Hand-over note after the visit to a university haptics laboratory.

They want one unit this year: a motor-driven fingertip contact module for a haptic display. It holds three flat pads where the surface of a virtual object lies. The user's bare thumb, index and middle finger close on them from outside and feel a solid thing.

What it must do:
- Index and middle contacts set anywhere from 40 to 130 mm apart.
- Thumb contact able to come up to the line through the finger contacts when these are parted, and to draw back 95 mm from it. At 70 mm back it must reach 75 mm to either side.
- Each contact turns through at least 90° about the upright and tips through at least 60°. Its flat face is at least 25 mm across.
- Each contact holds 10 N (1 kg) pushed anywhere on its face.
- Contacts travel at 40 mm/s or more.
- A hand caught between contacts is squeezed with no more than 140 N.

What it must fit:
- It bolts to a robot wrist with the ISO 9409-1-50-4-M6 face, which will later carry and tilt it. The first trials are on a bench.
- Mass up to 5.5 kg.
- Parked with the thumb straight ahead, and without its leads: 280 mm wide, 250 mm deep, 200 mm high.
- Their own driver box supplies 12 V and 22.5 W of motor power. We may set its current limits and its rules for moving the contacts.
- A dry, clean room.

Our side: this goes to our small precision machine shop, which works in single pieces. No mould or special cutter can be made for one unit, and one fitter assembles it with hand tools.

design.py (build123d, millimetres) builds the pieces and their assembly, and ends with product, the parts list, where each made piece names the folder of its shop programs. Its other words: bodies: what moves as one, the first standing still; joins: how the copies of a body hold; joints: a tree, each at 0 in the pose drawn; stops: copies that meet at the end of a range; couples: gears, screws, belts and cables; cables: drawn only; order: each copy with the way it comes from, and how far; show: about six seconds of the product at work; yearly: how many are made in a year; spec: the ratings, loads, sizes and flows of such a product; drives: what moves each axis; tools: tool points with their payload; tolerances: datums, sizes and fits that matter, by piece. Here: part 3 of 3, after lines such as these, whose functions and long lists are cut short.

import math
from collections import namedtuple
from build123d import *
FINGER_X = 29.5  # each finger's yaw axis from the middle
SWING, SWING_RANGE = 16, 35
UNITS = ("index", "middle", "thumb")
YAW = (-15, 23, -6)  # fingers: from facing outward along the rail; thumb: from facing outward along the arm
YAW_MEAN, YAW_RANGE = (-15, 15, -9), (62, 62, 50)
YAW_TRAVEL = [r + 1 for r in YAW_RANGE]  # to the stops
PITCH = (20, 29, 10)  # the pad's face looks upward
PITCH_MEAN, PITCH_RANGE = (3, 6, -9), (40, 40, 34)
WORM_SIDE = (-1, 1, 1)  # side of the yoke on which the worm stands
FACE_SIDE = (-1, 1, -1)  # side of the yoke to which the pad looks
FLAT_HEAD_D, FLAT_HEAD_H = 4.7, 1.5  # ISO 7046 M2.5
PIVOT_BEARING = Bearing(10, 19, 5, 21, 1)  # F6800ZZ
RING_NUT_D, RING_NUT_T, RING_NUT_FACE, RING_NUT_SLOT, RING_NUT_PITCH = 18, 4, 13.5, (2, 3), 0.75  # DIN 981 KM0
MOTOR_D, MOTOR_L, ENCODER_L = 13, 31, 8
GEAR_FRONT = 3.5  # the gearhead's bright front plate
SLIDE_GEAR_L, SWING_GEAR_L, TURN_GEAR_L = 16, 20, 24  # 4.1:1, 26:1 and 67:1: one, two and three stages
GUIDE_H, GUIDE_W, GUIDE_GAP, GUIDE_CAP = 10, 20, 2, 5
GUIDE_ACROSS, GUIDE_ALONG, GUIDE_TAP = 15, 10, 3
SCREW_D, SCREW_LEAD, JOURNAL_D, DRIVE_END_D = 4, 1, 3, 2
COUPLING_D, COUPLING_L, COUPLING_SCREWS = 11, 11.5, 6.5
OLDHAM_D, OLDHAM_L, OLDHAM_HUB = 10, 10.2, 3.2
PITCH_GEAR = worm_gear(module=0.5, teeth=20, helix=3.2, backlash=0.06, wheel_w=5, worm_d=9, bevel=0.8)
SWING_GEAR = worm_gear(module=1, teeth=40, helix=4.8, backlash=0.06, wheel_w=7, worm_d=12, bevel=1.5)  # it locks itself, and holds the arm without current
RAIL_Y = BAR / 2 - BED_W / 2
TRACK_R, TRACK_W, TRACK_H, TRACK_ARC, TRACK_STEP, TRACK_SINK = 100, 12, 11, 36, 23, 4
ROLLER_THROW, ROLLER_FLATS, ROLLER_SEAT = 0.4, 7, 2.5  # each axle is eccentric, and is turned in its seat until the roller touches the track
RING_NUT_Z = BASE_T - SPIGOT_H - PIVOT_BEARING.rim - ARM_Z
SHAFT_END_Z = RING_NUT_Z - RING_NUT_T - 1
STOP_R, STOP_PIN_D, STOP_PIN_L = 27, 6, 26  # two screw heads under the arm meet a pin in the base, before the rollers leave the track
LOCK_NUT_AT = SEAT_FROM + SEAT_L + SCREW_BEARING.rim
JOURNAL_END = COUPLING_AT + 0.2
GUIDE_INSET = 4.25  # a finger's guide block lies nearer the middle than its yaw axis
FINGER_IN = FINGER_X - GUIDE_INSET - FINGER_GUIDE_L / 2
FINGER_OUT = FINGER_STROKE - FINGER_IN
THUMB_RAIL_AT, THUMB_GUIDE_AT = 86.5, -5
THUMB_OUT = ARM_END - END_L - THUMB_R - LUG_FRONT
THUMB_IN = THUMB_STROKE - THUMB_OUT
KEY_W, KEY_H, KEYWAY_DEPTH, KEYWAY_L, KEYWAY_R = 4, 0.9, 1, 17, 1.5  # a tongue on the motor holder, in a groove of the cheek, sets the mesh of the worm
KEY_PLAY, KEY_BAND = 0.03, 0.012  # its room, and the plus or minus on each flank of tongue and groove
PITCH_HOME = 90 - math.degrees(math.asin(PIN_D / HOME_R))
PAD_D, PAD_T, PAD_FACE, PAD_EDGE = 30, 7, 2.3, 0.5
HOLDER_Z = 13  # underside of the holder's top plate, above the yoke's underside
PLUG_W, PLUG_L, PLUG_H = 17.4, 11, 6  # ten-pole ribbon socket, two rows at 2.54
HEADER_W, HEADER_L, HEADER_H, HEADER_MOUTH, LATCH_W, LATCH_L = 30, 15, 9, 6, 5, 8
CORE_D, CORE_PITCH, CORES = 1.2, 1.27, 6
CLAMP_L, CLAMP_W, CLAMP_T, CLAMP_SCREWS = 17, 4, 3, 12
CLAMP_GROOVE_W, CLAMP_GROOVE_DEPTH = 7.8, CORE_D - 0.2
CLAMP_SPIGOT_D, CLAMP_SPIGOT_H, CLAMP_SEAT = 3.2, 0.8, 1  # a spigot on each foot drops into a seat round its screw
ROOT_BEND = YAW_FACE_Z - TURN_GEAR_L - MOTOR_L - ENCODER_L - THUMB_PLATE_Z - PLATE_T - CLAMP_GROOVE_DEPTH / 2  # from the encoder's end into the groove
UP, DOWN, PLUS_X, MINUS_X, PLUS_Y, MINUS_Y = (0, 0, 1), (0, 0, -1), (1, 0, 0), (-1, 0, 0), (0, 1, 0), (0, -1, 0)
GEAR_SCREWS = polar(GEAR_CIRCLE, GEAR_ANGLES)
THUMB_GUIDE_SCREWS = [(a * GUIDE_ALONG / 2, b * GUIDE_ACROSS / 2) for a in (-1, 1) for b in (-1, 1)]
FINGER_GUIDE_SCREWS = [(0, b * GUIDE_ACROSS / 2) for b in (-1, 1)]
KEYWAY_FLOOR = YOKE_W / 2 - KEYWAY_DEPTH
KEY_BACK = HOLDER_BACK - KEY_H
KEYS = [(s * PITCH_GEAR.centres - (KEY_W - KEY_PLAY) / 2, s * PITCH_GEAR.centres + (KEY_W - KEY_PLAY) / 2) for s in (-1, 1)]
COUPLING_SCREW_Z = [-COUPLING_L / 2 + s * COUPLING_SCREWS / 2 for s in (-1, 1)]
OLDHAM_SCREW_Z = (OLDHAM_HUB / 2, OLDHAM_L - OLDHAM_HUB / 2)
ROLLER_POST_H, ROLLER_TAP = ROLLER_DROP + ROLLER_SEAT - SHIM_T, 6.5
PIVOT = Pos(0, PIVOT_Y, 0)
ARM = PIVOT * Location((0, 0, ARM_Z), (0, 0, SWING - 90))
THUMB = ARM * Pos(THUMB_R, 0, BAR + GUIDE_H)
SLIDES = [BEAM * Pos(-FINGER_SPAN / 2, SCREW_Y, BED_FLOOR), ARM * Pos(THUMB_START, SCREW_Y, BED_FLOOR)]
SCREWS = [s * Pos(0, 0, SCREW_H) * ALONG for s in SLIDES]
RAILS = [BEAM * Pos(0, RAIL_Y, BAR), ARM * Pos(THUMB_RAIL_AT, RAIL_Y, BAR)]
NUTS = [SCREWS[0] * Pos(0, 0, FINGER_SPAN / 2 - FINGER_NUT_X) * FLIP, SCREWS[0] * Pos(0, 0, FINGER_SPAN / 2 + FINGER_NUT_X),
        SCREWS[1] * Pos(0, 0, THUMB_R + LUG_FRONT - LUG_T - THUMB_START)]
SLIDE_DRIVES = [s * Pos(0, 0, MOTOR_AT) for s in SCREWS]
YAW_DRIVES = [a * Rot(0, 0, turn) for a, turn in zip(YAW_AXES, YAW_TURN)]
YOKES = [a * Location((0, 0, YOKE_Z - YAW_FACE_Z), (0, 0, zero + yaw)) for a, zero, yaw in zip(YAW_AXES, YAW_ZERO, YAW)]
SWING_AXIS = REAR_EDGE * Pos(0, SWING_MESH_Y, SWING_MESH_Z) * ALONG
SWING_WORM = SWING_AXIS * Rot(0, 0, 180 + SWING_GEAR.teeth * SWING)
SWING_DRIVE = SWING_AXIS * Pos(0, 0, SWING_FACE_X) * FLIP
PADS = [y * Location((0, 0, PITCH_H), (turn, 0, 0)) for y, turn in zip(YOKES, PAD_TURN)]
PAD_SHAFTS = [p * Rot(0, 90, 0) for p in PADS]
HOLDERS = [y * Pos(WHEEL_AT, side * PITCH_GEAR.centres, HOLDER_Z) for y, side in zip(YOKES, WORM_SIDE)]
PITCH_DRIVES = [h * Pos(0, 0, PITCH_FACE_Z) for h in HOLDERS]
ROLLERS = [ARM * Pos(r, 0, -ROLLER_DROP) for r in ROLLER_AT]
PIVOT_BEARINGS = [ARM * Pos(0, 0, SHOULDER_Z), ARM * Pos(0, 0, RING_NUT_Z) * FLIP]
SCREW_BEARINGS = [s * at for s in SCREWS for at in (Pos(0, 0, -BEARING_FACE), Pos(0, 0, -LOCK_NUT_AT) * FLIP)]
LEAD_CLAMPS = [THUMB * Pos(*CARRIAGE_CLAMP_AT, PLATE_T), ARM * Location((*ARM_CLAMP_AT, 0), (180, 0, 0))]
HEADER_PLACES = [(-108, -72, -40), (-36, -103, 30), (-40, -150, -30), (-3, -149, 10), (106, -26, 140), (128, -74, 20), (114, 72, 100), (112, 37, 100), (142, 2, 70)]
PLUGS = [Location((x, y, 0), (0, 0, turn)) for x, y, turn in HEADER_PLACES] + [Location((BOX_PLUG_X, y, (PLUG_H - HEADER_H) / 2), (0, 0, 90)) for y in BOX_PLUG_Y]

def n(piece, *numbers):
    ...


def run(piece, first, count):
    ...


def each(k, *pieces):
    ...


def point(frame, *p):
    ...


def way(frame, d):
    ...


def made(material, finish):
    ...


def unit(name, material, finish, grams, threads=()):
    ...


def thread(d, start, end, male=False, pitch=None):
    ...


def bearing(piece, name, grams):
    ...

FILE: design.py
def gear_motor(kind, name, grams):
    return {f"{kind} gearhead front": unit(name, "stainless steel", "nickel", 3, [thread(1.6, p, (*p[:2], -GEAR_FRONT)) for p in GEAR_SCREWS]),
            f"{kind} gearhead": unit(name, "steel", "blackened steel", grams), f"{kind} motor": unit(name, "steel", "black paint", 22),
            f"{kind} encoder": unit(name, "PBT", "black plastic", 2), f"{kind} output shaft": unit(name, "stainless steel", "steel", 2)}


def geared(kind, k):
    return each(k, f"{kind} gearhead front", f"{kind} gearhead", f"{kind} motor", f"{kind} encoder")


def rings(piece, *numbers):
    return n(f"{piece} outer ring", *numbers) + n(f"{piece} inner ring", *numbers)


def put(copies, frame, d, travel):
    return {"put": copies, "from": way(frame, d), "travel": travel}


def slid(copies, frame, *moves):
    return {"put": copies, "path": [way(frame, m) for m in moves]}


def group(name, first, *steps):
    return {"group": name, "steps": [{"put": first}, *steps]}


def hinge(name, on, moves, frame, axis=UP, **more):
    return {"name": name, "type": "hinge", "on": on, "moves": moves, "at": point(frame), "axis": way(frame, axis), **more}


WORLD = Pos(0, 0, 0)
STAINLESS, ALUMINIUM = made("stainless steel 304", "stainless steel"), made("aluminium 6061-T6", "aluminium")
TURNED, BLACKENED, BRASS = made("stainless steel 303", "stainless steel"), made("steel C45", "blackened steel"), made("brass C360", "brass")
BRONZE, ALLOY = made("phosphor bronze", "bronze"), made("alloy steel 42CrMo4", "bright steel")
TURN_DRIVE = "coreless DC motor 13 mm, 12 V, 2.5 W, with planetary gearhead 67:1 and encoder"
PITCH_DRIVE = "coreless DC motor 13 mm, 12 V, 2.5 W, with encoder"
FINGER_SCREW, THUMB_SCREW = "ball screw 4 x 1, right and left hand, with two nuts", "ball screw 4 x 1 with nut"
FINGER_GUIDE, THUMB_GUIDE = "profile rail miniature 9, 158 long, with two short carriages", "profile rail miniature 9, 158 long, with carriage"
ROLLER = "V-rim track roller 13 mm on ball bearing, with eccentric, tapped axle"
LOCK_THREAD = [thread(3, (0, 0, JOURNAL_END), (0, 0, 1.5 - LOCK_NUT_AT), male=True)]
SHIM = unit("inner ring shim 3 x 4 x 0.5", "stainless steel", "steel", 0.02)
# Both bearing nuts, the ring nut, the stops and every set screw go in with thread-locker, which is not listed as a join
# All four worm meshes, the yaw bushes, ball screws, rails and track run in synthetic gear grease with PTFE; the hole in each yoke leads it to the bush.
PIECES = {
    **{name: kind(name) for kind, names in (
        (STAINLESS, ("Base plate", "Post", "Beam")), (TURNED, ("Pivot housing", "Swing shaft", "Swing worm", "Worm shaft", "Pad shaft", "Worm")), (BLACKENED, ("Fixed support",)),
        (BRASS, ("Worm wheel", "Pivot spacer")), (BRONZE, ("Swing wheel", "Yaw bush")), (ALLOY, ("Finger yaw post", "Thumb yaw post")),
        (ALUMINIUM, ("Arm", "Worm block", "Swing bracket", "End support", "Motor bracket", "Tail bracket", "Index carriage", "Middle carriage", "Thumb plate", "Nut lug",
                     "Thumb column", "Yoke", "Pad", "Motor holder", "Thumb motor holder", "Motor strap", "Lead clamp"))) for name in names},
    **gear_motor("Slide", "coreless DC motor 13 mm, 12 V, 2.5 W, with planetary gearhead 4.1:1 and encoder", 6),
    **gear_motor("Turn", TURN_DRIVE, 12),
    **gear_motor("Swing", "coreless DC motor 13 mm, 12 V, 2.5 W, with planetary gearhead 26:1 and encoder", 9),
    "Pitch motor": unit(PITCH_DRIVE, "steel", "black paint", 18), "Pitch rotor": unit(PITCH_DRIVE, "copper and steel", "steel", 4),
    "Pitch encoder": unit(PITCH_DRIVE, "PBT", "black plastic", 2),
    "Finger ball screw": unit(FINGER_SCREW, "bearing steel", "bright steel", 14, LOCK_THREAD),
    "Index ball nut": unit(FINGER_SCREW, "bearing steel", "dark grey steel", 9), "Middle ball nut": unit(FINGER_SCREW, "bearing steel", "dark grey steel", 9),

    "Thumb ball screw": unit(THUMB_SCREW, "bearing steel", "bright steel", 13, LOCK_THREAD), "Thumb ball nut": unit(THUMB_SCREW, "bearing steel", "bright steel", 9),
    "Finger rail": unit(FINGER_GUIDE, "bearing steel", "ground steel", 60), "Thumb rail": unit(THUMB_GUIDE, "bearing steel", "ground steel", 60),
    "Finger guide block": unit(FINGER_GUIDE, "bearing steel", "blackened steel", 12, [thread(3, (*p, GUIDE_H), (*p, GUIDE_H - GUIDE_TAP)) for p in FINGER_GUIDE_SCREWS]),
    "Thumb guide block": unit(THUMB_GUIDE, "bearing steel", "blackened steel", 16, [thread(3, (*p, GUIDE_H), (*p, GUIDE_H - GUIDE_TAP)) for p in THUMB_GUIDE_SCREWS]),
    "Curved track": unit("curved guide rail 12 x 11, radius 100, hardened and ground, ordered 72 degrees long", "bearing steel", "ground steel", 122),
    "Roller axle": unit(ROLLER, "steel", "steel", 4, [thread(3, (0, ROLLER_THROW, ROLLER_POST_H), (0, ROLLER_THROW, ROLLER_POST_H - ROLLER_TAP))]),
    "Roller wheel": unit(ROLLER, "bearing steel", "steel", 2.5), "Roller shim": unit("shim ring 4 x 8 x 0.5, DIN 988", "steel", "steel", 0.15),
    "Coupling": unit("slit shaft coupling 11 x 11.5, bores 3 and 2", "aluminium", "aluminium", 2.5, [thread(2, (0, COUPLING_D / 2, z), (0, 1, z)) for z in COUPLING_SCREW_Z]),
    "Swing coupling": unit("Oldham coupling 10 x 10.2, bores 4 and 3, 0.7 N m", "aluminium", "aluminium", 2, [thread(2, (0, -OLDHAM_D / 2, z), (0, -1, z)) for z in OLDHAM_SCREW_Z]),
    "Bearing shim": SHIM, "Pitch shim": SHIM, "Swing worm shim": unit("inner ring shim 4 x 5.5 x 0.5", "stainless steel", "steel", 0.04),
    "Stop pin": unit("pull dowel pin ISO 8735 6 x 26", "hardened steel", "ground steel", 5.2, [thread(4, (0, 0, 0), (0, 0, STOP_PIN_D))]),
    "Yaw post screw": unit("countersunk socket screw M1.6 x 8, head 3, class 10.9", "steel", "steel", 0.13, [thread(1.6, (0, 0, -0.7), (0, 0, -8), male=True)]),
    "Column screw": unit("countersunk screw ISO 7046 M2.5 x 10, cross recess, A2-70", "stainless steel", "stainless steel", 0.4,
                         [thread(2.5, (0, 0, -FLAT_HEAD_H), (0, 0, -10), male=True)]),
    **bearing("Pivot bearing", "flanged ball bearing F6800ZZ 10 x 19 x 5", 6), **bearing("Fixed bearing", "flanged ball bearing F683ZZ 3 x 7 x 3", 0.55),
    **bearing("End bearing", "ball bearing MR63ZZ 3 x 6 x 2.5", 0.3), **bearing("Swing worm bearing", "flanged ball bearing F694ZZ 4 x 11 x 4", 1.9),
    **bearing("Pitch bearing", "flanged ball bearing MF63ZZ 3 x 6 x 2.5", 0.35), **bearing("Worm bearing", "flanged ball bearing MF63ZZ 3 x 6 x 2.5", 0.35),
    "Ring nut": unit("slotted round nut DIN 981 KM0, M10x0.75", "steel", "steel", 4, [thread(10, (0, 0, 0), (0, 0, RING_NUT_T), pitch=RING_NUT_PITCH)]),
    "Lead plug": unit("ribbon socket 2 x 5, 2.54 mm, keyed, 1 A", "PBT", "black plastic", 1.5),
    "Latch header": unit("ribbon header 2 x 5, 2.54 mm, with latches, 1 A", "PBT", "black plastic", 5),
    **{name: {"bought": size, "finish": "stainless steel"} for name, size in {
        "Post screw": "ISO4762 M4x12", "Beam screw": "ISO4762 M3x20", "Track screw": "ISO4762 M3x12", "Housing screw": "ISO7380 M3x10", "Arm screw": "ISO4762 M2.5x8",
        "Swing bracket screw": "ISO4762 M4x20", "Rail screw": "ISO4762 M3x8", "End support screw": "ISO4762 M3x16", "Gearhead screw": "ISO4762 M1.6x6",
        "Fixed support screw": "ISO7380 M4x12", "Carriage screw": "ISO7380 M3x6", "Lug screw": "ISO7380 M3x8", "Swing wheel screw": "ISO7380 M3x12",
        "Roller screw": "ISO7380 M3x8", "Stop screw": "ISO4762 M3x5", "Worm block screw": "ISO4762 M4x20", "Tail bracket screw": "ISO4762 M2.5x8",
        "Motor bracket screw": "ISO10642 M2.5x8", "Lead clamp screw": "ISO4762 M1.6x6",
        "Flange screw": "ISO7045 M2x6", "Holder screw": "ISO7045 M2x8", "Strap screw": "ISO7045 M2x14",
        "Wheel set screw": "ISO4026 M2x6", "Coupling set screw": "ISO4026 M2x4", "Shaft set screw": "ISO4026 M2x3", "Worm set screw": "ISO4026 M3x3",
        "Swing wheel dowel": "ISO2338 3x8", "Worm block dowel": "ISO2338 3x8", "Track pin": "ISO2338 3x6", "Rail pin": "ISO2338 3x6", "Slide pin": "ISO2338 2x8",
        "Bracket pin": "ISO2338 2x6", "Drive pin": "ISO2338 1.5x10", "Yaw stop pin": "ISO2338 2x6", "Pitch stop pin": "ISO2338 2x10",
        "Post dowel": "ISO2338 3x8", "Column dowel": "ISO2338 2x12", "Bearing nut": "ISO4032 M3", "Shaft clip": "DIN6799 2.3"}.items()}}

PIECES["Swing shaft"]["threads"] = [thread(PIVOT_BEARING.bore, (0, 0, SHAFT_END_Z), (0, 0, RING_NUT_Z), True, RING_NUT_PITCH)]


def spindle_parts(k):
    return each(k, "Slide output shaft", "Coupling", "Bearing nut", "Bearing shim", "End bearing inner ring") + run("Coupling set screw", 2 * k - 1, 2) + run("Fixed bearing inner ring", 2 * k - 1, 2)


YAW_POST_COPIES, HOLDER_COPIES = [*n("Finger yaw post", 1, 2), "Thumb yaw post-1"], [*n("Motor holder", 1, 2), "Thumb motor holder-1"]


def carriage_parts(k):
    return geared("Turn", k) + [YAW_POST_COPIES[k - 1]] + run("Yaw post screw", 3 * k - 2, 3) + run("Flange screw", 2 * k - 1, 2)


SUPPORT_PAIRS = ("Fixed support screw", "End support screw", "Fixed bearing outer ring", "Rail pin", "Bracket pin")
ARM_PAIRS = ("Pivot bearing inner ring", "Roller axle", "Roller shim", "Roller screw", "Stop screw", "Tail bracket screw", "Swing wheel dowel", "Swing wheel screw")
BODIES = {
    "frame": ["Base plate-1"],
    "finger spindle": ["Finger ball screw-1", *spindle_parts(1)],
    "index carriage": [*each(1, "Index carriage", "Index ball nut", "Finger guide block"), *n("Carriage screw", 1, 2), *carriage_parts(1)],
    "middle carriage": [*each(1, "Middle carriage", "Middle ball nut"), "Finger guide block-2", *n("Carriage screw", 3, 4), *carriage_parts(2)],
    "arm": [*each(1, "Arm", "Swing shaft", "Pivot spacer", "Ring nut", "Thumb rail", "Swing wheel", "Tail bracket"), *run("Arm screw", 1, 3), *each(1, *ARM_PAIRS), *each(2, *ARM_PAIRS),
            *each(2, "Fixed support", "End support", "End bearing outer ring"), *geared("Slide", 2), *run("Rail screw", 9, 8), *run("Gearhead screw", 4, 3), *run("Slide pin", 5, 4),
            *each(3, *SUPPORT_PAIRS), *each(4, *SUPPORT_PAIRS), "Lead clamp-2", *n("Lead clamp screw", 3, 4)],
    "swing worm": [*each(1, "Swing worm", "Worm shaft", "Worm set screw", "Swing worm shim", "Swing coupling", "Swing output shaft"),
                   *n("Swing worm bearing inner ring", 1, 2), *n("Coupling set screw", 5, 6)],
    "inner roller": ["Roller wheel-1"], "outer roller": ["Roller wheel-2"],
    "thumb spindle": ["Thumb ball screw-1", *spindle_parts(2)],
    "thumb carriage": [*each(1, "Thumb plate", "Nut lug", "Thumb column", "Column dowel", "Lug screw", "Thumb ball nut", "Thumb guide block"),
                       *n("Column screw", 1, 2), *run("Carriage screw", 5, 4), *carriage_parts(3), "Lead clamp-1", *n("Lead clamp screw", 1, 2)]}
# The three pad units share one space, and the controller keeps them apart. It also keeps the thumb off the finger slide. From radius 95 outward the thumb
# clears it at every swing and yaw; from radius 60 at every yaw, with the arm straight or to the left; and it reaches the stop at radius 42 with the arm straight
# and the pad facing along it or to the left.
THUMB_CLEAR, FINGERS_CLEAR = {"thumb slide": THUMB_OUT}, {"opening": FINGER_OUT, "thumb swing": -SWING}
JOINTS = [
    {"name": "opening", "type": "slide", "on": "frame", "moves": "index carriage", "at": point(RAILS[0], GUIDE_INSET - FINGER_X, 0, GUIDE_H), "axis": MINUS_X, "range": [-FINGER_IN, FINGER_OUT], "after": THUMB_CLEAR},
    {"name": "middle opening", "type": "slide", "on": "frame", "moves": "middle carriage", "at": point(RAILS[0], FINGER_X - GUIDE_INSET, 0, GUIDE_H), "axis": PLUS_X, "range": [-FINGER_IN, FINGER_OUT]},
    hinge("finger spindle", "frame", "finger spindle", SCREW_BEARINGS[0]),
    hinge("thumb swing", "frame", "arm", PIVOT_BEARINGS[0], range=[-SWING_RANGE - SWING, SWING_RANGE - SWING], after=THUMB_CLEAR),
    hinge("swing worm", "frame", "swing worm", SWING_AXIS),
    hinge("inner roller", "arm", "inner roller", ROLLERS[0]), hinge("outer roller", "arm", "outer roller", ROLLERS[1], DOWN),
    {"name": "thumb slide", "type": "slide", "on": "arm", "moves": "thumb carriage", "at": point(THUMB, THUMB_GUIDE_AT, RAIL_Y, 0), "axis": way(ARM, PLUS_X), "range": [-THUMB_IN, THUMB_OUT], "after": FINGERS_CLEAR},
    hinge("thumb spindle", "arm", "thumb spindle", SCREW_BEARINGS[2])]
COUPLES = [
    {"follows": "finger spindle", "drive": "opening", "ratio": 360 / SCREW_LEAD, "between": ["Finger ball screw-1", "Index ball nut-1"], "unit": True},
    {"follows": "middle opening", "drive": "finger spindle", "ratio": SCREW_LEAD / 360, "between": ["Middle ball nut-1", "Finger ball screw-1"], "unit": True},
    {"follows": "thumb spindle", "drive": "thumb slide", "ratio": -360 / SCREW_LEAD, "between": ["Thumb ball screw-1", "Thumb ball nut-1"], "unit": True},
    {"follows": "swing worm", "drive": "thumb swing", "ratio": SWING_GEAR.teeth, "between": ["Swing worm-1", "Swing wheel-1"]},
    *[{"follows": f"{side} roller", "drive": "thumb swing", "between": [f"Roller wheel-{k}", "Curved track-1"], "friction": True} for k, side in enumerate(("inner", "outer"), 1)]]
# The motor gives 3 mN m, 6 at the current limit, and 11,000 rpm unloaded. Efficiency: 4.1:1 gearhead and ball screw 90 % each, 26:1 and 67:1 gearheads 75 %, greased worm 40 %.
# The limit keeps the 67:1 gearheads within their 0.3 N m. The slides have a lower one, of 50 N each, so that both together stay under the 140 N that a hand may be pinched with.
# The slides' force is there to accelerate them. Their guide blocks bear about 50 N at the pad, so the controller trips a slide that is held back by 40 N.
# It trips the swing at the same force on the pad, by its current and the thumb's radius, to spare the column and the pivot's bearings.
SLIDE_RATING, TURN_RATING, PITCH_RATING = dict(rated=50, peak=50, speed=44), dict(rated=0.15, peak=0.3, speed=960), dict(rated=0.024, peak=0.048, speed=3300)
SWING_RATING = dict(rated=0.93, peak=1.86, speed=62)  # 26:1 and 40:1; the arm's weight asks 0.6 N m with the module on its side, and the worm holds the 1.5 N m of the pad's 1 kg at full reach
DRIVES = [{"joint": "opening", "by": each(1, "Slide gearhead front", "Slide output shaft"), **SLIDE_RATING},
          {"joint": "thumb swing", "by": each(1, "Swing gearhead front", "Swing output shaft"), **SWING_RATING},
          {"joint": "thumb slide", "by": each(2, "Slide gearhead front", "Slide output shaft"), **SLIDE_RATING}]
JOINS = [*[[f"Post dowel-{k + 2 * end}", f"Post-{k}", "press"] for k in (1, 2) for end in (0, 1)], ["Column dowel-1", "Thumb column-1", "press"],
         *[[f"{piece}-{k}", seat, "press"] for k in (1, 2) for piece, seat in (
             ("Pivot bearing outer ring", "Pivot housing-1"), ("Swing worm bearing outer ring", "Worm block-1"), ("Swing wheel dowel", "Swing wheel-1"),
             ("Worm block dowel", "Base plate-1"), ("Track pin", "Base plate-1"))],
         *[[copy, seat, "press"] for k, seat in enumerate(("Beam-1", "Arm-1")) for copy in run("Rail pin", 2 * k + 1, 2) + run("Slide pin", 4 * k + 1, 4) + run("Bracket pin", 2 * k + 1, 2)],
         *[[f"Fixed bearing outer ring-{k}", f"Fixed support-{(k + 1) // 2}", "press"] for k in (1, 2, 3, 4)],
         ["End bearing inner ring-1", "Finger ball screw-1", "glue"], ["End bearing inner ring-2", "Thumb ball screw-1", "glue"], ["Stop pin-1", "Base plate-1", "glue"],  # retaining compound
         *[[*each(k, "Lead plug", "Latch header"), "snap"] for k in range(1, 10)]]
STOPS = [*[{"joint": "thumb swing", "at": s * SWING_RANGE - SWING, "between": [f"Stop screw-{k}", "Stop pin-1"]} for k, s in ((1, -1), (2, 1))],
         {"joint": "opening", "at": -FINGER_IN, "between": n("Finger guide block", 1, 2)},
         {"joint": "opening", "at": FINGER_OUT, "between": ["Index carriage-1", "Fixed support-1"]},
         {"joint": "thumb slide", "at": -THUMB_IN, "between": ["Flange screw-5", "Fixed support-2"]},
         {"joint": "thumb slide", "at": THUMB_OUT, "between": ["Nut lug-1", "End support-2"]}]
for i, name in enumerate(UNITS):
    k, pair, holder = i + 1, (2 * i + 1, 2 * i + 2), HOLDER_COPIES[i]
    yaw_ends, pitch_ends = [YAW_MEAN[i] + s * YAW_TRAVEL[i] - YAW[i] for s in (-1, 1)], [PITCH_MEAN[i] - PITCH_RANGE[i] - PITCH[i], round(PITCH_HOME - PITCH[i], 2)]
    BODIES[f"{name} yoke"] = [holder, *each(k, "Yoke", "Yaw bush", "Turn output shaft", "Drive pin", "Pitch stop pin", "Motor strap", "Pitch motor", "Pitch encoder"),
                              *[copy for j in pair for copy in each(j, "Yaw stop pin", "Holder screw", "Strap screw", "Pitch bearing outer ring", "Worm bearing outer ring")]]
    BODIES[f"{name} pad"] = each(k, "Pad", "Pad shaft", "Shaft clip", "Worm wheel", "Shaft set screw", "Wheel set screw") + n("Pitch bearing inner ring", *pair) + n("Pitch shim", *pair)
    BODIES[f"{name} worm"] = each(k, "Pitch rotor", "Worm") + n("Worm bearing inner ring", *pair)
    JOINTS += [hinge(f"{name} yaw", f"{name} carriage", f"{name} yoke", YOKES[i], range=yaw_ends, **({} if name == "index" else {"after": THUMB_CLEAR})),
               hinge(f"{name} pitch", f"{name} yoke", f"{name} pad", PADS[i], (FACE_SIDE[i], 0, 0), range=pitch_ends),
               hinge(f"{name} worm", f"{name} yoke", f"{name} worm", HOLDERS[i])]
    STOPS += [*[{"joint": f"{name} yaw", "at": at, "between": [f"Yaw stop pin-{j}", YAW_POST_COPIES[i]]} for at, j in zip(yaw_ends, pair[::-1] if name == "index" else pair)],
              {"joint": f"{name} pitch", "at": pitch_ends[1], "between": each(k, "Wheel set screw", "Pitch stop pin")}]
    COUPLES.append({"follows": f"{name} worm", "drive": f"{name} pitch", "ratio": -PITCH_GEAR.teeth * WORM_SIDE[i] * FACE_SIDE[i], "between": each(k, "Worm", "Worm wheel")})
    DRIVES += [{"joint": f"{name} yaw", "by": each(k, "Turn gearhead front", "Turn output shaft"), **TURN_RATING},
               {"joint": f"{name} pitch", "by": each(k, "Pitch motor", "Pitch rotor"), **PITCH_RATING}]
    JOINS += [*[[copy, f"Yoke-{k}", "press"] for copy in n("Pitch bearing outer ring", *pair) + n("Yaw stop pin", *pair) + n("Pitch stop pin", k)],
              *[[copy, holder, "press"] for copy in n("Worm bearing outer ring", *pair)],
              *[[copy, f"Worm-{k}", "glue"] for copy in n("Worm bearing inner ring", *pair)],  # retaining compound, cured under a light preload
              [*each(k, "Yaw bush", "Yoke"), "glue"], [*each(k, "Drive pin", "Turn output shaft"), "glue"],  # retaining compound
              [*each(k, "Shaft clip", "Pad shaft"), "snap"], [*each(k, "Motor strap", "Pitch motor"), "clamp"]]


def slide_steps(k, screw, lugs, bracket, screws_from):
    """The screw with its lugs and supports, then coupling and drive."""
    at, axis, pair = SLIDES[k - 1], SCREWS[k - 1], (2 * k - 1, 2 * k)
    return [
        group(f"fixed support {k}", n("Fixed support", k), put(rings("Fixed bearing", pair[0]), axis, UP, 10), put(n("Bearing shim", k), axis, DOWN, 10),
              put(rings("Fixed bearing", pair[1]), axis, DOWN, 10)),
        group(f"screw {k}", screw, *lugs, put([f"@fixed support {k}"], axis, DOWN, 25), put(n("Bearing nut", k), axis, DOWN, 12),
              put(rings("End bearing", k), axis, UP, 6), put(n("End support", k), axis, UP, 10)),
        put(run("Slide pin", 4 * k - 3, 4) + n("Bracket pin", *pair), at, UP, 12), put([f"@screw {k}"], at, UP, 40),
        put(n("Fixed support screw", *pair) + n("End support screw", *pair), at, UP, 25), put(n("Coupling", k), axis, DOWN, 8),
        group(f"slide drive {k}", n(bracket, 1), put(geared("Slide", k) + n("Slide output shaft", k), axis, DOWN, 35), put(run("Gearhead screw", 3 * k - 2, 3), axis, UP, 12)),
        put([f"@slide drive {k}"], axis, DOWN, 30),
        put(n(f"{bracket} screw", 1, 2), at, screws_from, 12), put(n("Coupling set screw", *pair), at, UP, 10)]


def lug_steps(k, lug, travel):
    return [put([lug], NUTS[k - 1], UP, travel), put(run("Flange screw", 2 * k - 1, 2), NUTS[k - 1], DOWN, 8)]


def yaw_steps(k):
    return [put([YAW_POST_COPIES[k - 1]], WORLD, UP, 16), put(run("Yaw post screw", 3 * k - 2, 3), WORLD, UP, 16)]


def pad_steps(k):
    at, holder, shaft, pair = YOKES[k - 1], HOLDERS[k - 1], PAD_SHAFTS[k - 1], (2 * k - 1, 2 * k)
    return [
        group(f"pitch drive {k}", [HOLDER_COPIES[k - 1]], put(rings("Worm bearing", pair[0]), holder, UP, 6), put(rings("Worm bearing", pair[1]), holder, DOWN, 52),
              put(n("Worm", k), holder, UP, 12), put(each(k, "Pitch motor", "Pitch encoder", "Pitch rotor"), holder, DOWN, 60), put(n("Motor strap", k), holder, PLUS_X, 12),
              put(n("Strap screw", *pair), holder, PLUS_X, 16)),
        group(f"pad unit {k}", n("Yoke", k), put(n("Yaw bush", k) + n("Yaw stop pin", *pair), at, DOWN, 10), put(n("Pitch stop pin", k), at, PLUS_X, 12),
              put(rings("Pitch bearing", pair[0]), at, PLUS_X, 10), put(rings("Pitch bearing", pair[1]), at, MINUS_X, 6), put(n("Pad", k), at, UP, 25),
              put(n("Pad shaft", k), at, PLUS_X, 50), put(n("Pitch shim", pair[1]), at, MINUS_X, 4), put(n("Shaft clip", k), shaft, MINUS_X, 8),
              put(n("Pitch shim", pair[0]), at, PLUS_X, 14), put(n("Worm wheel", k), at, PLUS_X, 14), put(each(k, "Shaft set screw", "Wheel set screw"), shaft, PLUS_X, 8),
              slid([f"@pitch drive {k}"], at, (KEYWAY_DEPTH, 0, 0), (0, 15 * WORM_SIDE[k - 1], 0)), put(n("Holder screw", *pair), at, PLUS_X, 24)),
        put([f"@pad unit {k}"], WORLD, UP, 70), put(n("Drive pin", k), at, (0, FACE_SIDE[k - 1], 0), 14)]


ORDER = [
    {"put": ["Base plate-1"]},
    *[step for k in (1, 2) for step in (group(f"post {k}", n("Post", k), put(n("Post dowel", k), WORLD, DOWN, 6), put(n("Post dowel", k + 2), WORLD, UP, 6)), put([f"@post {k}"], WORLD, UP, 10))],
    put(run("Post screw", 1, 4), WORLD, DOWN, 20), put(n("Worm block dowel", 1, 2), WORLD, PLUS_Y, 8),
    put(n("Track pin", 1, 2), WORLD, UP, 8), put(["Curved track-1"], WORLD, UP, 10), put(run("Track screw", 1, 3), WORLD, UP, 20),
    group("pivot", ["Pivot housing-1"], put(rings("Pivot bearing", 1), WORLD, UP, 8), put(["Pivot spacer-1"], WORLD, DOWN, 12),
          put(rings("Pivot bearing", 2), WORLD, DOWN, 8), put(["Swing shaft-1"], WORLD, UP, 24), put(["Ring nut-1"], WORLD, DOWN, 6)),
    put(["@pivot"], WORLD, UP, 12), put(run("Housing screw", 1, 4), WORLD, UP, 16),
    group("swing wheel", ["Swing wheel-1"], put(n("Swing wheel dowel", 1, 2), WORLD, UP, 8)),
    group("thumb arm", ["Arm-1"], put(n("Rail pin", 3, 4), WORLD, UP, 8), put(["Thumb rail-1"], WORLD, UP, 10), put(run("Rail screw", 9, 8), WORLD, UP, 14),
          put(["Thumb guide block-1"], ARM, PLUS_X, 72), *slide_steps(2, each(1, "Thumb ball screw", "Thumb ball nut"), lug_steps(3, "Nut lug-1", 65), "Tail bracket", UP),
          put(n("Stop screw", 1, 2), WORLD, DOWN, 8), put(["@swing wheel"], WORLD, DOWN, 10), put(n("Swing wheel screw", 1, 2), WORLD, UP, 25), put(n("Roller shim", 1, 2), WORLD, DOWN, 6),
          *[put(each(k, "Roller axle", "Roller wheel"), WORLD, DOWN, 6) for k in (1, 2)], put(n("Roller screw", 1, 2), WORLD, UP, 35)),
    {**put(["@thumb arm"], WORLD, UP, 40), "turn": {"at": point(PIVOT), "axis": UP, "angle": -TRACK_ARC - 6 - SWING}},  # set down beside the track, and swung onto it
    put(run("Arm screw", 1, 3), WORLD, UP, 25), put(["Stop pin-1"], WORLD, DOWN, 30),
    group("swing worm", ["Worm block-1"], *[slid(rings("Swing worm bearing", k), WORLD, (6 * s, 0, 0), (0, 0, 20)) for k, s in ((1, 1), (2, -1))],
          put(["Swing worm-1"], WORLD, UP, 20), put(["Swing worm shim-1"], WORLD, UP, 20), put(["Worm shaft-1"], WORLD, PLUS_X, 40), put(["Worm set screw-1"], SWING_WORM, MINUS_Y, 10),
          put(["Swing coupling-1"], WORLD, PLUS_X, 10), put(n("Coupling set screw", 5), SWING_WORM, MINUS_Y, 10)),
    put(["@swing worm"], WORLD, PLUS_Y, 45), put(n("Worm block screw", 1, 2), WORLD, PLUS_Y, 24),
    group("swing drive", ["Swing bracket-1"], put(geared("Swing", 1) + ["Swing output shaft-1"], WORLD, PLUS_X, 26), put(run("Gearhead screw", 7, 3), WORLD, MINUS_X, 14)),
    slid(["@swing drive"], WORLD, (5, 0, 0), (0, 45, 0)), put(n("Swing bracket screw", 1, 2), WORLD, PLUS_Y, 24), put(n("Coupling set screw", 6), SWING_WORM, MINUS_Y, 10),
    group("thumb carriage", ["Thumb column-1"], slid(geared("Turn", 3) + ["Turn output shaft-3"], ARM, (0, 0, -17), (0, -20, 0)), *yaw_steps(3),
          put(["Column dowel-1"], WORLD, DOWN, 8), put(["Thumb plate-1"], WORLD, DOWN, 10), put(n("Column screw", 1, 2), WORLD, DOWN, 12),
          slid(["Lead clamp-1"], ARM, (0, 0, CLAMP_SEAT), (0, -32, 0)), put(n("Lead clamp screw", 1, 2), WORLD, DOWN, 12)),
    put(["@thumb carriage"], WORLD, UP, 15), put([*run("Carriage screw", 5, 4), "Lug screw-1"], WORLD, UP, 10),
    put(["Lead clamp-2"], WORLD, DOWN, 6), put(n("Lead clamp screw", 3, 4), WORLD, UP, 25),
    put(["Beam-1"], WORLD, UP, 10), put(run("Beam screw", 1, 4), WORLD, UP, 65), put(n("Rail pin", 1, 2), WORLD, MINUS_Y, 8),
    put(["Finger rail-1"], WORLD, MINUS_Y, 12), put(run("Rail screw", 1, 8), WORLD, MINUS_Y, 14), put(["Finger guide block-1"], WORLD, MINUS_X, 68), put(["Finger guide block-2"], WORLD, PLUS_X, 68),
    *slide_steps(1, each(1, "Finger ball screw", "Index ball nut", "Middle ball nut"), lug_steps(1, "Index carriage-1", 70) + lug_steps(2, "Middle carriage-1", 58), "Motor bracket", DOWN),
    put(run("Carriage screw", 1, 4), WORLD, MINUS_Y, 22),
    *[step for k in (1, 2) for step in (slid(geared("Turn", k) + n("Turn output shaft", k), WORLD, (0, 0, -16), (0, -20, 0)), *yaw_steps(k))],
    *[step for k in (1, 2, 3) for step in pad_steps(k)],
    *[step for k in range(1, 10) for step in (put(n("Lead plug", k), WORLD, UP, 10), put(n("Latch header", k), PLUGS[k - 1], MINUS_Y, 16))],
    put(run("Lead plug", 10, 9), WORLD, UP, 10)]


def ribbon(colours, *stations):
    """The cores of one flat lead. A station is a body, a point, the way the lead runs there, and the way its width lies."""
    cores = []
    for i, colour in enumerate(colours):
        through = []
        for body, at, along, across in stations:
            along, across = Vector(along).normalized(), Vector(across)
            across = (across - along * across.dot(along)).normalized()
            spot = Vector(at) + across * CORE_PITCH * (i - (len(colours) - 1) / 2)
            through.append([body, [round(v, 2) for v in spot], [round(v, 3) for v in along]])
        cores.append({"d": CORE_D, "finish": f"{colour} plastic", "through": through})
    return cores


def outlet(body, drive, length, across):
    return body, point(drive, 0, 0, -length), way(drive, DOWN), across


def inlet(k, side=1):
    return "frame", point(PLUGS[k - 1], 0, PLUG_L, HEADER_H / 2), way(PLUGS[k - 1], MINUS_Y), way(PLUGS[k - 1], (side, 0, 0))


def riding(body, frame, at, along):
    """A station in a moving frame, with the lead's width along the arm."""
    return body, point(frame, *at), way(frame, along), way(frame, PLUS_X)


def clamped(body, clamp):
    """Into and out of a clamp's groove."""
    return [riding(body, clamp, (0, s * CLAMP_W / 2, CLAMP_GROOVE_DEPTH / 2), MINUS_Y) for s in (1, -1)]


def root_bend(angle):
    """On the quarter turn from the thumb yaw's encoder into its clamp."""
    sin, cos = math.sin(math.radians(angle)), math.cos(math.radians(angle))
    return riding("thumb carriage", LEAD_CLAMPS[0], (0, CLAMP_W / 2 + ROOT_BEND * sin, CLAMP_GROOVE_DEPTH / 2 + ROOT_BEND * (1 - cos)), (0, -cos, -sin))


def extension(k, *stations):
    """From header k, over the floor, to its plug for the driver box; four of its ten cores are spare."""
    start = "frame", point(PLUGS[k - 1], 0, HEADER_MOUTH - HEADER_L, HEADER_H / 2), way(PLUGS[k - 1], MINUS_Y), way(PLUGS[k - 1], PLUS_X)
    return ribbon(RAINBOW, start, *[("frame", at, along, (-along[1], along[0], 0)) for at, along in stations], inlet(k + len(HEADER_PLACES)))


# Supply, from the driver box: 12 V for the motors, fused at 6.3 A, through nine bridges limited to 0.25 A for each slide, 0.6 A for each other motor and 22.5 W in all, which its stop button and watchdog cut; 5 V, 0.1 A for the encoders.
# Each lead has six cores: motor +, 5 V, channel A, channel B, 0 V, motor -. Each has its own bridge and counter, reached through its header:
# 1 opening, 2 index yaw, 3 index pitch, 4 thumb yaw, 5 middle yaw, 6 thumb pitch, 7 thumb swing, 8 thumb slide, 9 middle pitch. There are no brakes.
# Every axis is homed on a stop, slowly and at low current, in this order: thumb slide outward, swing to the left, opening outward, the three yaws, the three pitches face up.
# The thumb yaw's lead has a loop for each axis that carries it: from clamp to clamp for the slide, and from the arm's clamp to the header for the swing
LEAD = ["#8c3038"] + ["#35353b"] * (CORES - 1)
RAINBOW = ["#202020", "#e8e8e8", "#8a8f96", "#5a4a96", "#2f5f9e", "#2e7d4a", "#d8c24a", "#d9772e", "#b8323c", "#6b3d2a"]
SLIDE_L, SWING_L, TURN_L, PITCH_L = (gear + MOTOR_L + ENCODER_L for gear in (SLIDE_GEAR_L, SWING_GEAR_L, TURN_GEAR_L, 0))
CABLES = [
    *ribbon(LEAD, outlet("frame", SLIDE_DRIVES[0], SLIDE_L, (0, 1, -0.6)), ("frame", (-161, 3, 97), (0.1, -0.1, -1), PLUS_Y), ("frame", (-140, -8, 68), (1, -0.4, -0.7), (0.3, 1, -0.4)),
            ("frame", (-103, -26, 48), (0.5, -0.6, -0.7), (0, 1, -0.7)), ("frame", (-97, -45, 18), (0, -0.5, -1), (-0.6, 1, 0)), inlet(1, -1)),
    *ribbon(LEAD, outlet("index carriage", YAW_DRIVES[0], TURN_L, PLUS_Y), ("index carriage", (-42, -23, 50), (-1, 0, -0.5), PLUS_Y),
            ("frame", (-89, -48, 28), (0, -1, -0.5), (-0.3, 0.4, -1)), ("frame", (-66, -76, 15), (1, -0.9, -0.4), (-0.5, -0.3, -1)), inlet(2, -1)),
    *ribbon(LEAD, outlet("index yoke", PITCH_DRIVES[0], PITCH_L, way(HOLDERS[0], PLUS_Y)), ("index yoke", (-47.5, -51, 88), (0, -0.1, -1), PLUS_X),
            ("frame", (-46, -50, 40), (0.1, 0, -1), PLUS_X), ("frame", (-42, -68, 24), (0.2, -1, -0.1), PLUS_X), ("frame", (-38, -92, 22), (0, -1, 0.2), PLUS_X),
            ("frame", (-35, -120, 33), (0.1, -1, 0), PLUS_X), ("frame", (-31, -131, 16), (0, 0, -1), PLUS_X), inlet(3)),
    *ribbon(LEAD, root_bend(90), root_bend(45), *clamped("thumb carriage", LEAD_CLAMPS[0]), riding("thumb carriage", LEAD_CLAMPS[0], (0, -8, 4), (0, -1, 1.5)),
            ("thumb carriage", (-3, -92, 91), (-1, -0.2, 0), MINUS_Y), ("arm", (-25, -106, 55), (0, -0.3, -1), (1, -0.6, 0)),
            riding("arm", ARM, (141, -55, -10), (0.5, 0.5, -1)), riding("arm", ARM, (144, -36, -17), PLUS_Y), *clamped("arm", LEAD_CLAMPS[1]),
            riding("arm", ARM, (138, 35, -2), (-0.2, 1, -0.1)), riding("arm", ARM, (136, 43, -10), DOWN), riding("arm", ARM, (137, 35, -17), (0.2, -1, 0)),
            ("frame", (28, -121, 11), (-1, -0.3, 0), MINUS_Y), ("frame", (3, -128, 7), (-1, -0.8, -0.1), (0.3, -0.4, 1)), inlet(4)),
    *ribbon(LEAD, outlet("middle carriage", YAW_DRIVES[1], TURN_L, PLUS_Y), ("middle carriage", (41, -26, 56), (1, -0.6, -0.4), (0, 1, -0.8)),
            ("frame", (57, -42, 36), (0.5, -0.5, -1), PLUS_Y), ("frame", (72, -61, 10), (1, -0.6, -0.5), (0, 1, 0.6)), ("frame", (88, -62, 6), (1, 0.1, 0), (0, 0.6, 1)), ("frame", (101, -50, 6), (-0.1, 1, 0), (-1, 0, 0.6)), inlet(5)),
    *ribbon(LEAD, outlet("thumb yoke", PITCH_DRIVES[2], PITCH_L, way(HOLDERS[2], PLUS_Y)), ("thumb yoke", (76, -66, 88), (1, 0.1, -0.4), PLUS_Y),
            ("frame", (150, -56, 70), (1, 0, -0.2), PLUS_Y), ("frame", (200, -56, 42), (0, 0, -1), PLUS_Y), ("frame", (165, -52, 18), (-1, 0.1, 0), PLUS_Y),
            ("frame", (126, -46, 14), (-1, -0.3, -0.3), (-0.3, 1, 0)), inlet(6, -1)),
    *ribbon(LEAD, outlet("frame", SWING_DRIVE, SWING_L, UP), ("frame", (113, 65, 22), (0, 1, 0), UP), ("frame", (100, 75, 22), (-1, -0.1, -0.1), (0, -0.6, 1)),
            ("frame", (88, 71, 13), (0, -0.2, -1), MINUS_Y), inlet(7)),
    *ribbon(LEAD, outlet("arm", SLIDE_DRIVES[1], SLIDE_L, UP), ("arm", (4, 102, 38), (1, 0.6, -0.4), UP), ("frame", (52, 84, 28), (1, -1, 0), UP),
            ("frame", (76, 42, 34), (1, -0.8, -0.2), (0.4, 0.6, 1)), ("frame", (95, 34, 11), DOWN, (-0.2, 1, 0)), inlet(8)),
    *ribbon(LEAD, outlet("middle yoke", PITCH_DRIVES[1], PITCH_L, way(HOLDERS[1], MINUS_X)), ("middle yoke", (66, -42, 95), (1, 0.3, 0), PLUS_Y),
            ("frame", (116, -14, 62), (1, 0.3, -0.4), (-0.3, 1, 0)), ("frame", (152, -2, 44), (0, 0.2, -1), PLUS_Y), ("frame", (134, 4, 26), (-1, 0.2, -0.2), PLUS_Y),
            ("frame", (119, 8, 14), (0, 0.1, -1), PLUS_Y), inlet(9)),
    *extension(1, ((-108, -92, 12), (1, -0.3, 0.3)), ((-44, -122, 21), (1, -0.45, 0.1)), ((20, -140, 22), (1, 0, 0)), ((112, -114, 12), (1, 0.3, -0.15))),
    *extension(2, ((-12, -122, 2), (1, -0.2, 0)), ((45, -138, 2), (1, -0.4, 0)), ((110, -158, 2), (1, -0.2, 0))),
    *extension(3, ((-30, -180, 2), (1, -0.2, 0)), ((70, -182, 2), (1, -0.1, 0))),
    *extension(4, ((18, -168, 6), (1, 0.2, 0.1)), ((56, -142, 8), (1, 0.6, 0)), ((112, -125, 4), (1, 0.1, 0))),
    *extension(5, ((135, -22, 3), (1, -0.4, 0))), *extension(6, ((148, -90, 10), (1, 0.2, 0))), *extension(7), *extension(8), *extension(9)]

KEYWAY_FLANKS = [{"at": [KEYWAY_FLOOR + KEYWAY_DEPTH / 2, s * KEY_W / 2, KEYWAY_L / 2], "place": KEY_BAND} for s in (-1, 1)]
TONGUE_FLANKS = [{"at": [KEY_BACK + KEY_H / 2, y, -HOLDER_Z / 2], "place": KEY_BAND} for key in KEYS for y in key]
TOLERANCES = {"Yoke": {"features": KEYWAY_FLANKS}, "Motor holder": {"features": TONGUE_FLANKS}, "Thumb motor holder": {"features": TONGUE_FLANKS}}

product = {
    "name": "Three-finger haptic contact module",
    "yearly": 1,
    "pieces": PIECES, "bodies": BODIES, "joins": JOINS, "joints": JOINTS, "couples": COUPLES, "drives": DRIVES, "stops": STOPS, "order": ORDER,
    "tools": [{"on": f"Pad-{k}", "at": point(at, 0, 0, PAD_FACE), "payload_kg": 1} for k, at in enumerate(PADS, 1)],
    "cables": CABLES, "tolerances": TOLERANCES,
    "show": [
        {"move": {"thumb swing": -16, "thumb slide": 30}, "seconds": 0.8},
        {"move": {"opening": 34, "thumb yaw": 6}, "seconds": 0.9},
        {"move": {"opening": 0, "thumb slide": -30, "index yaw": -60, "middle yaw": 52, "index pitch": -20, "middle pitch": -29, "thumb pitch": -10}, "seconds": 1.5},
        {"move": {"opening": 14, "thumb swing": -42, "thumb slide": 15, "index yaw": -35, "middle yaw": 27, "thumb yaw": 30, "index pitch": -45, "middle pitch": -52, "thumb pitch": -40}, "seconds": 1.4},
        {"move": {"opening": 0, "thumb swing": -10, "index yaw": 0, "middle yaw": 0, "thumb yaw": 0, "index pitch": 0, "middle pitch": 0, "thumb pitch": 0}, "seconds": 1.4},
        {"move": {"thumb swing": 0, "thumb slide": 0}, "seconds": 0.7}],
    "spec": {"grams": 5000, "volts": 12, "watts": 22.5, "mates": [["Base plate-1", "PCD 50"]]},  # nine motors of 2.5 W
}
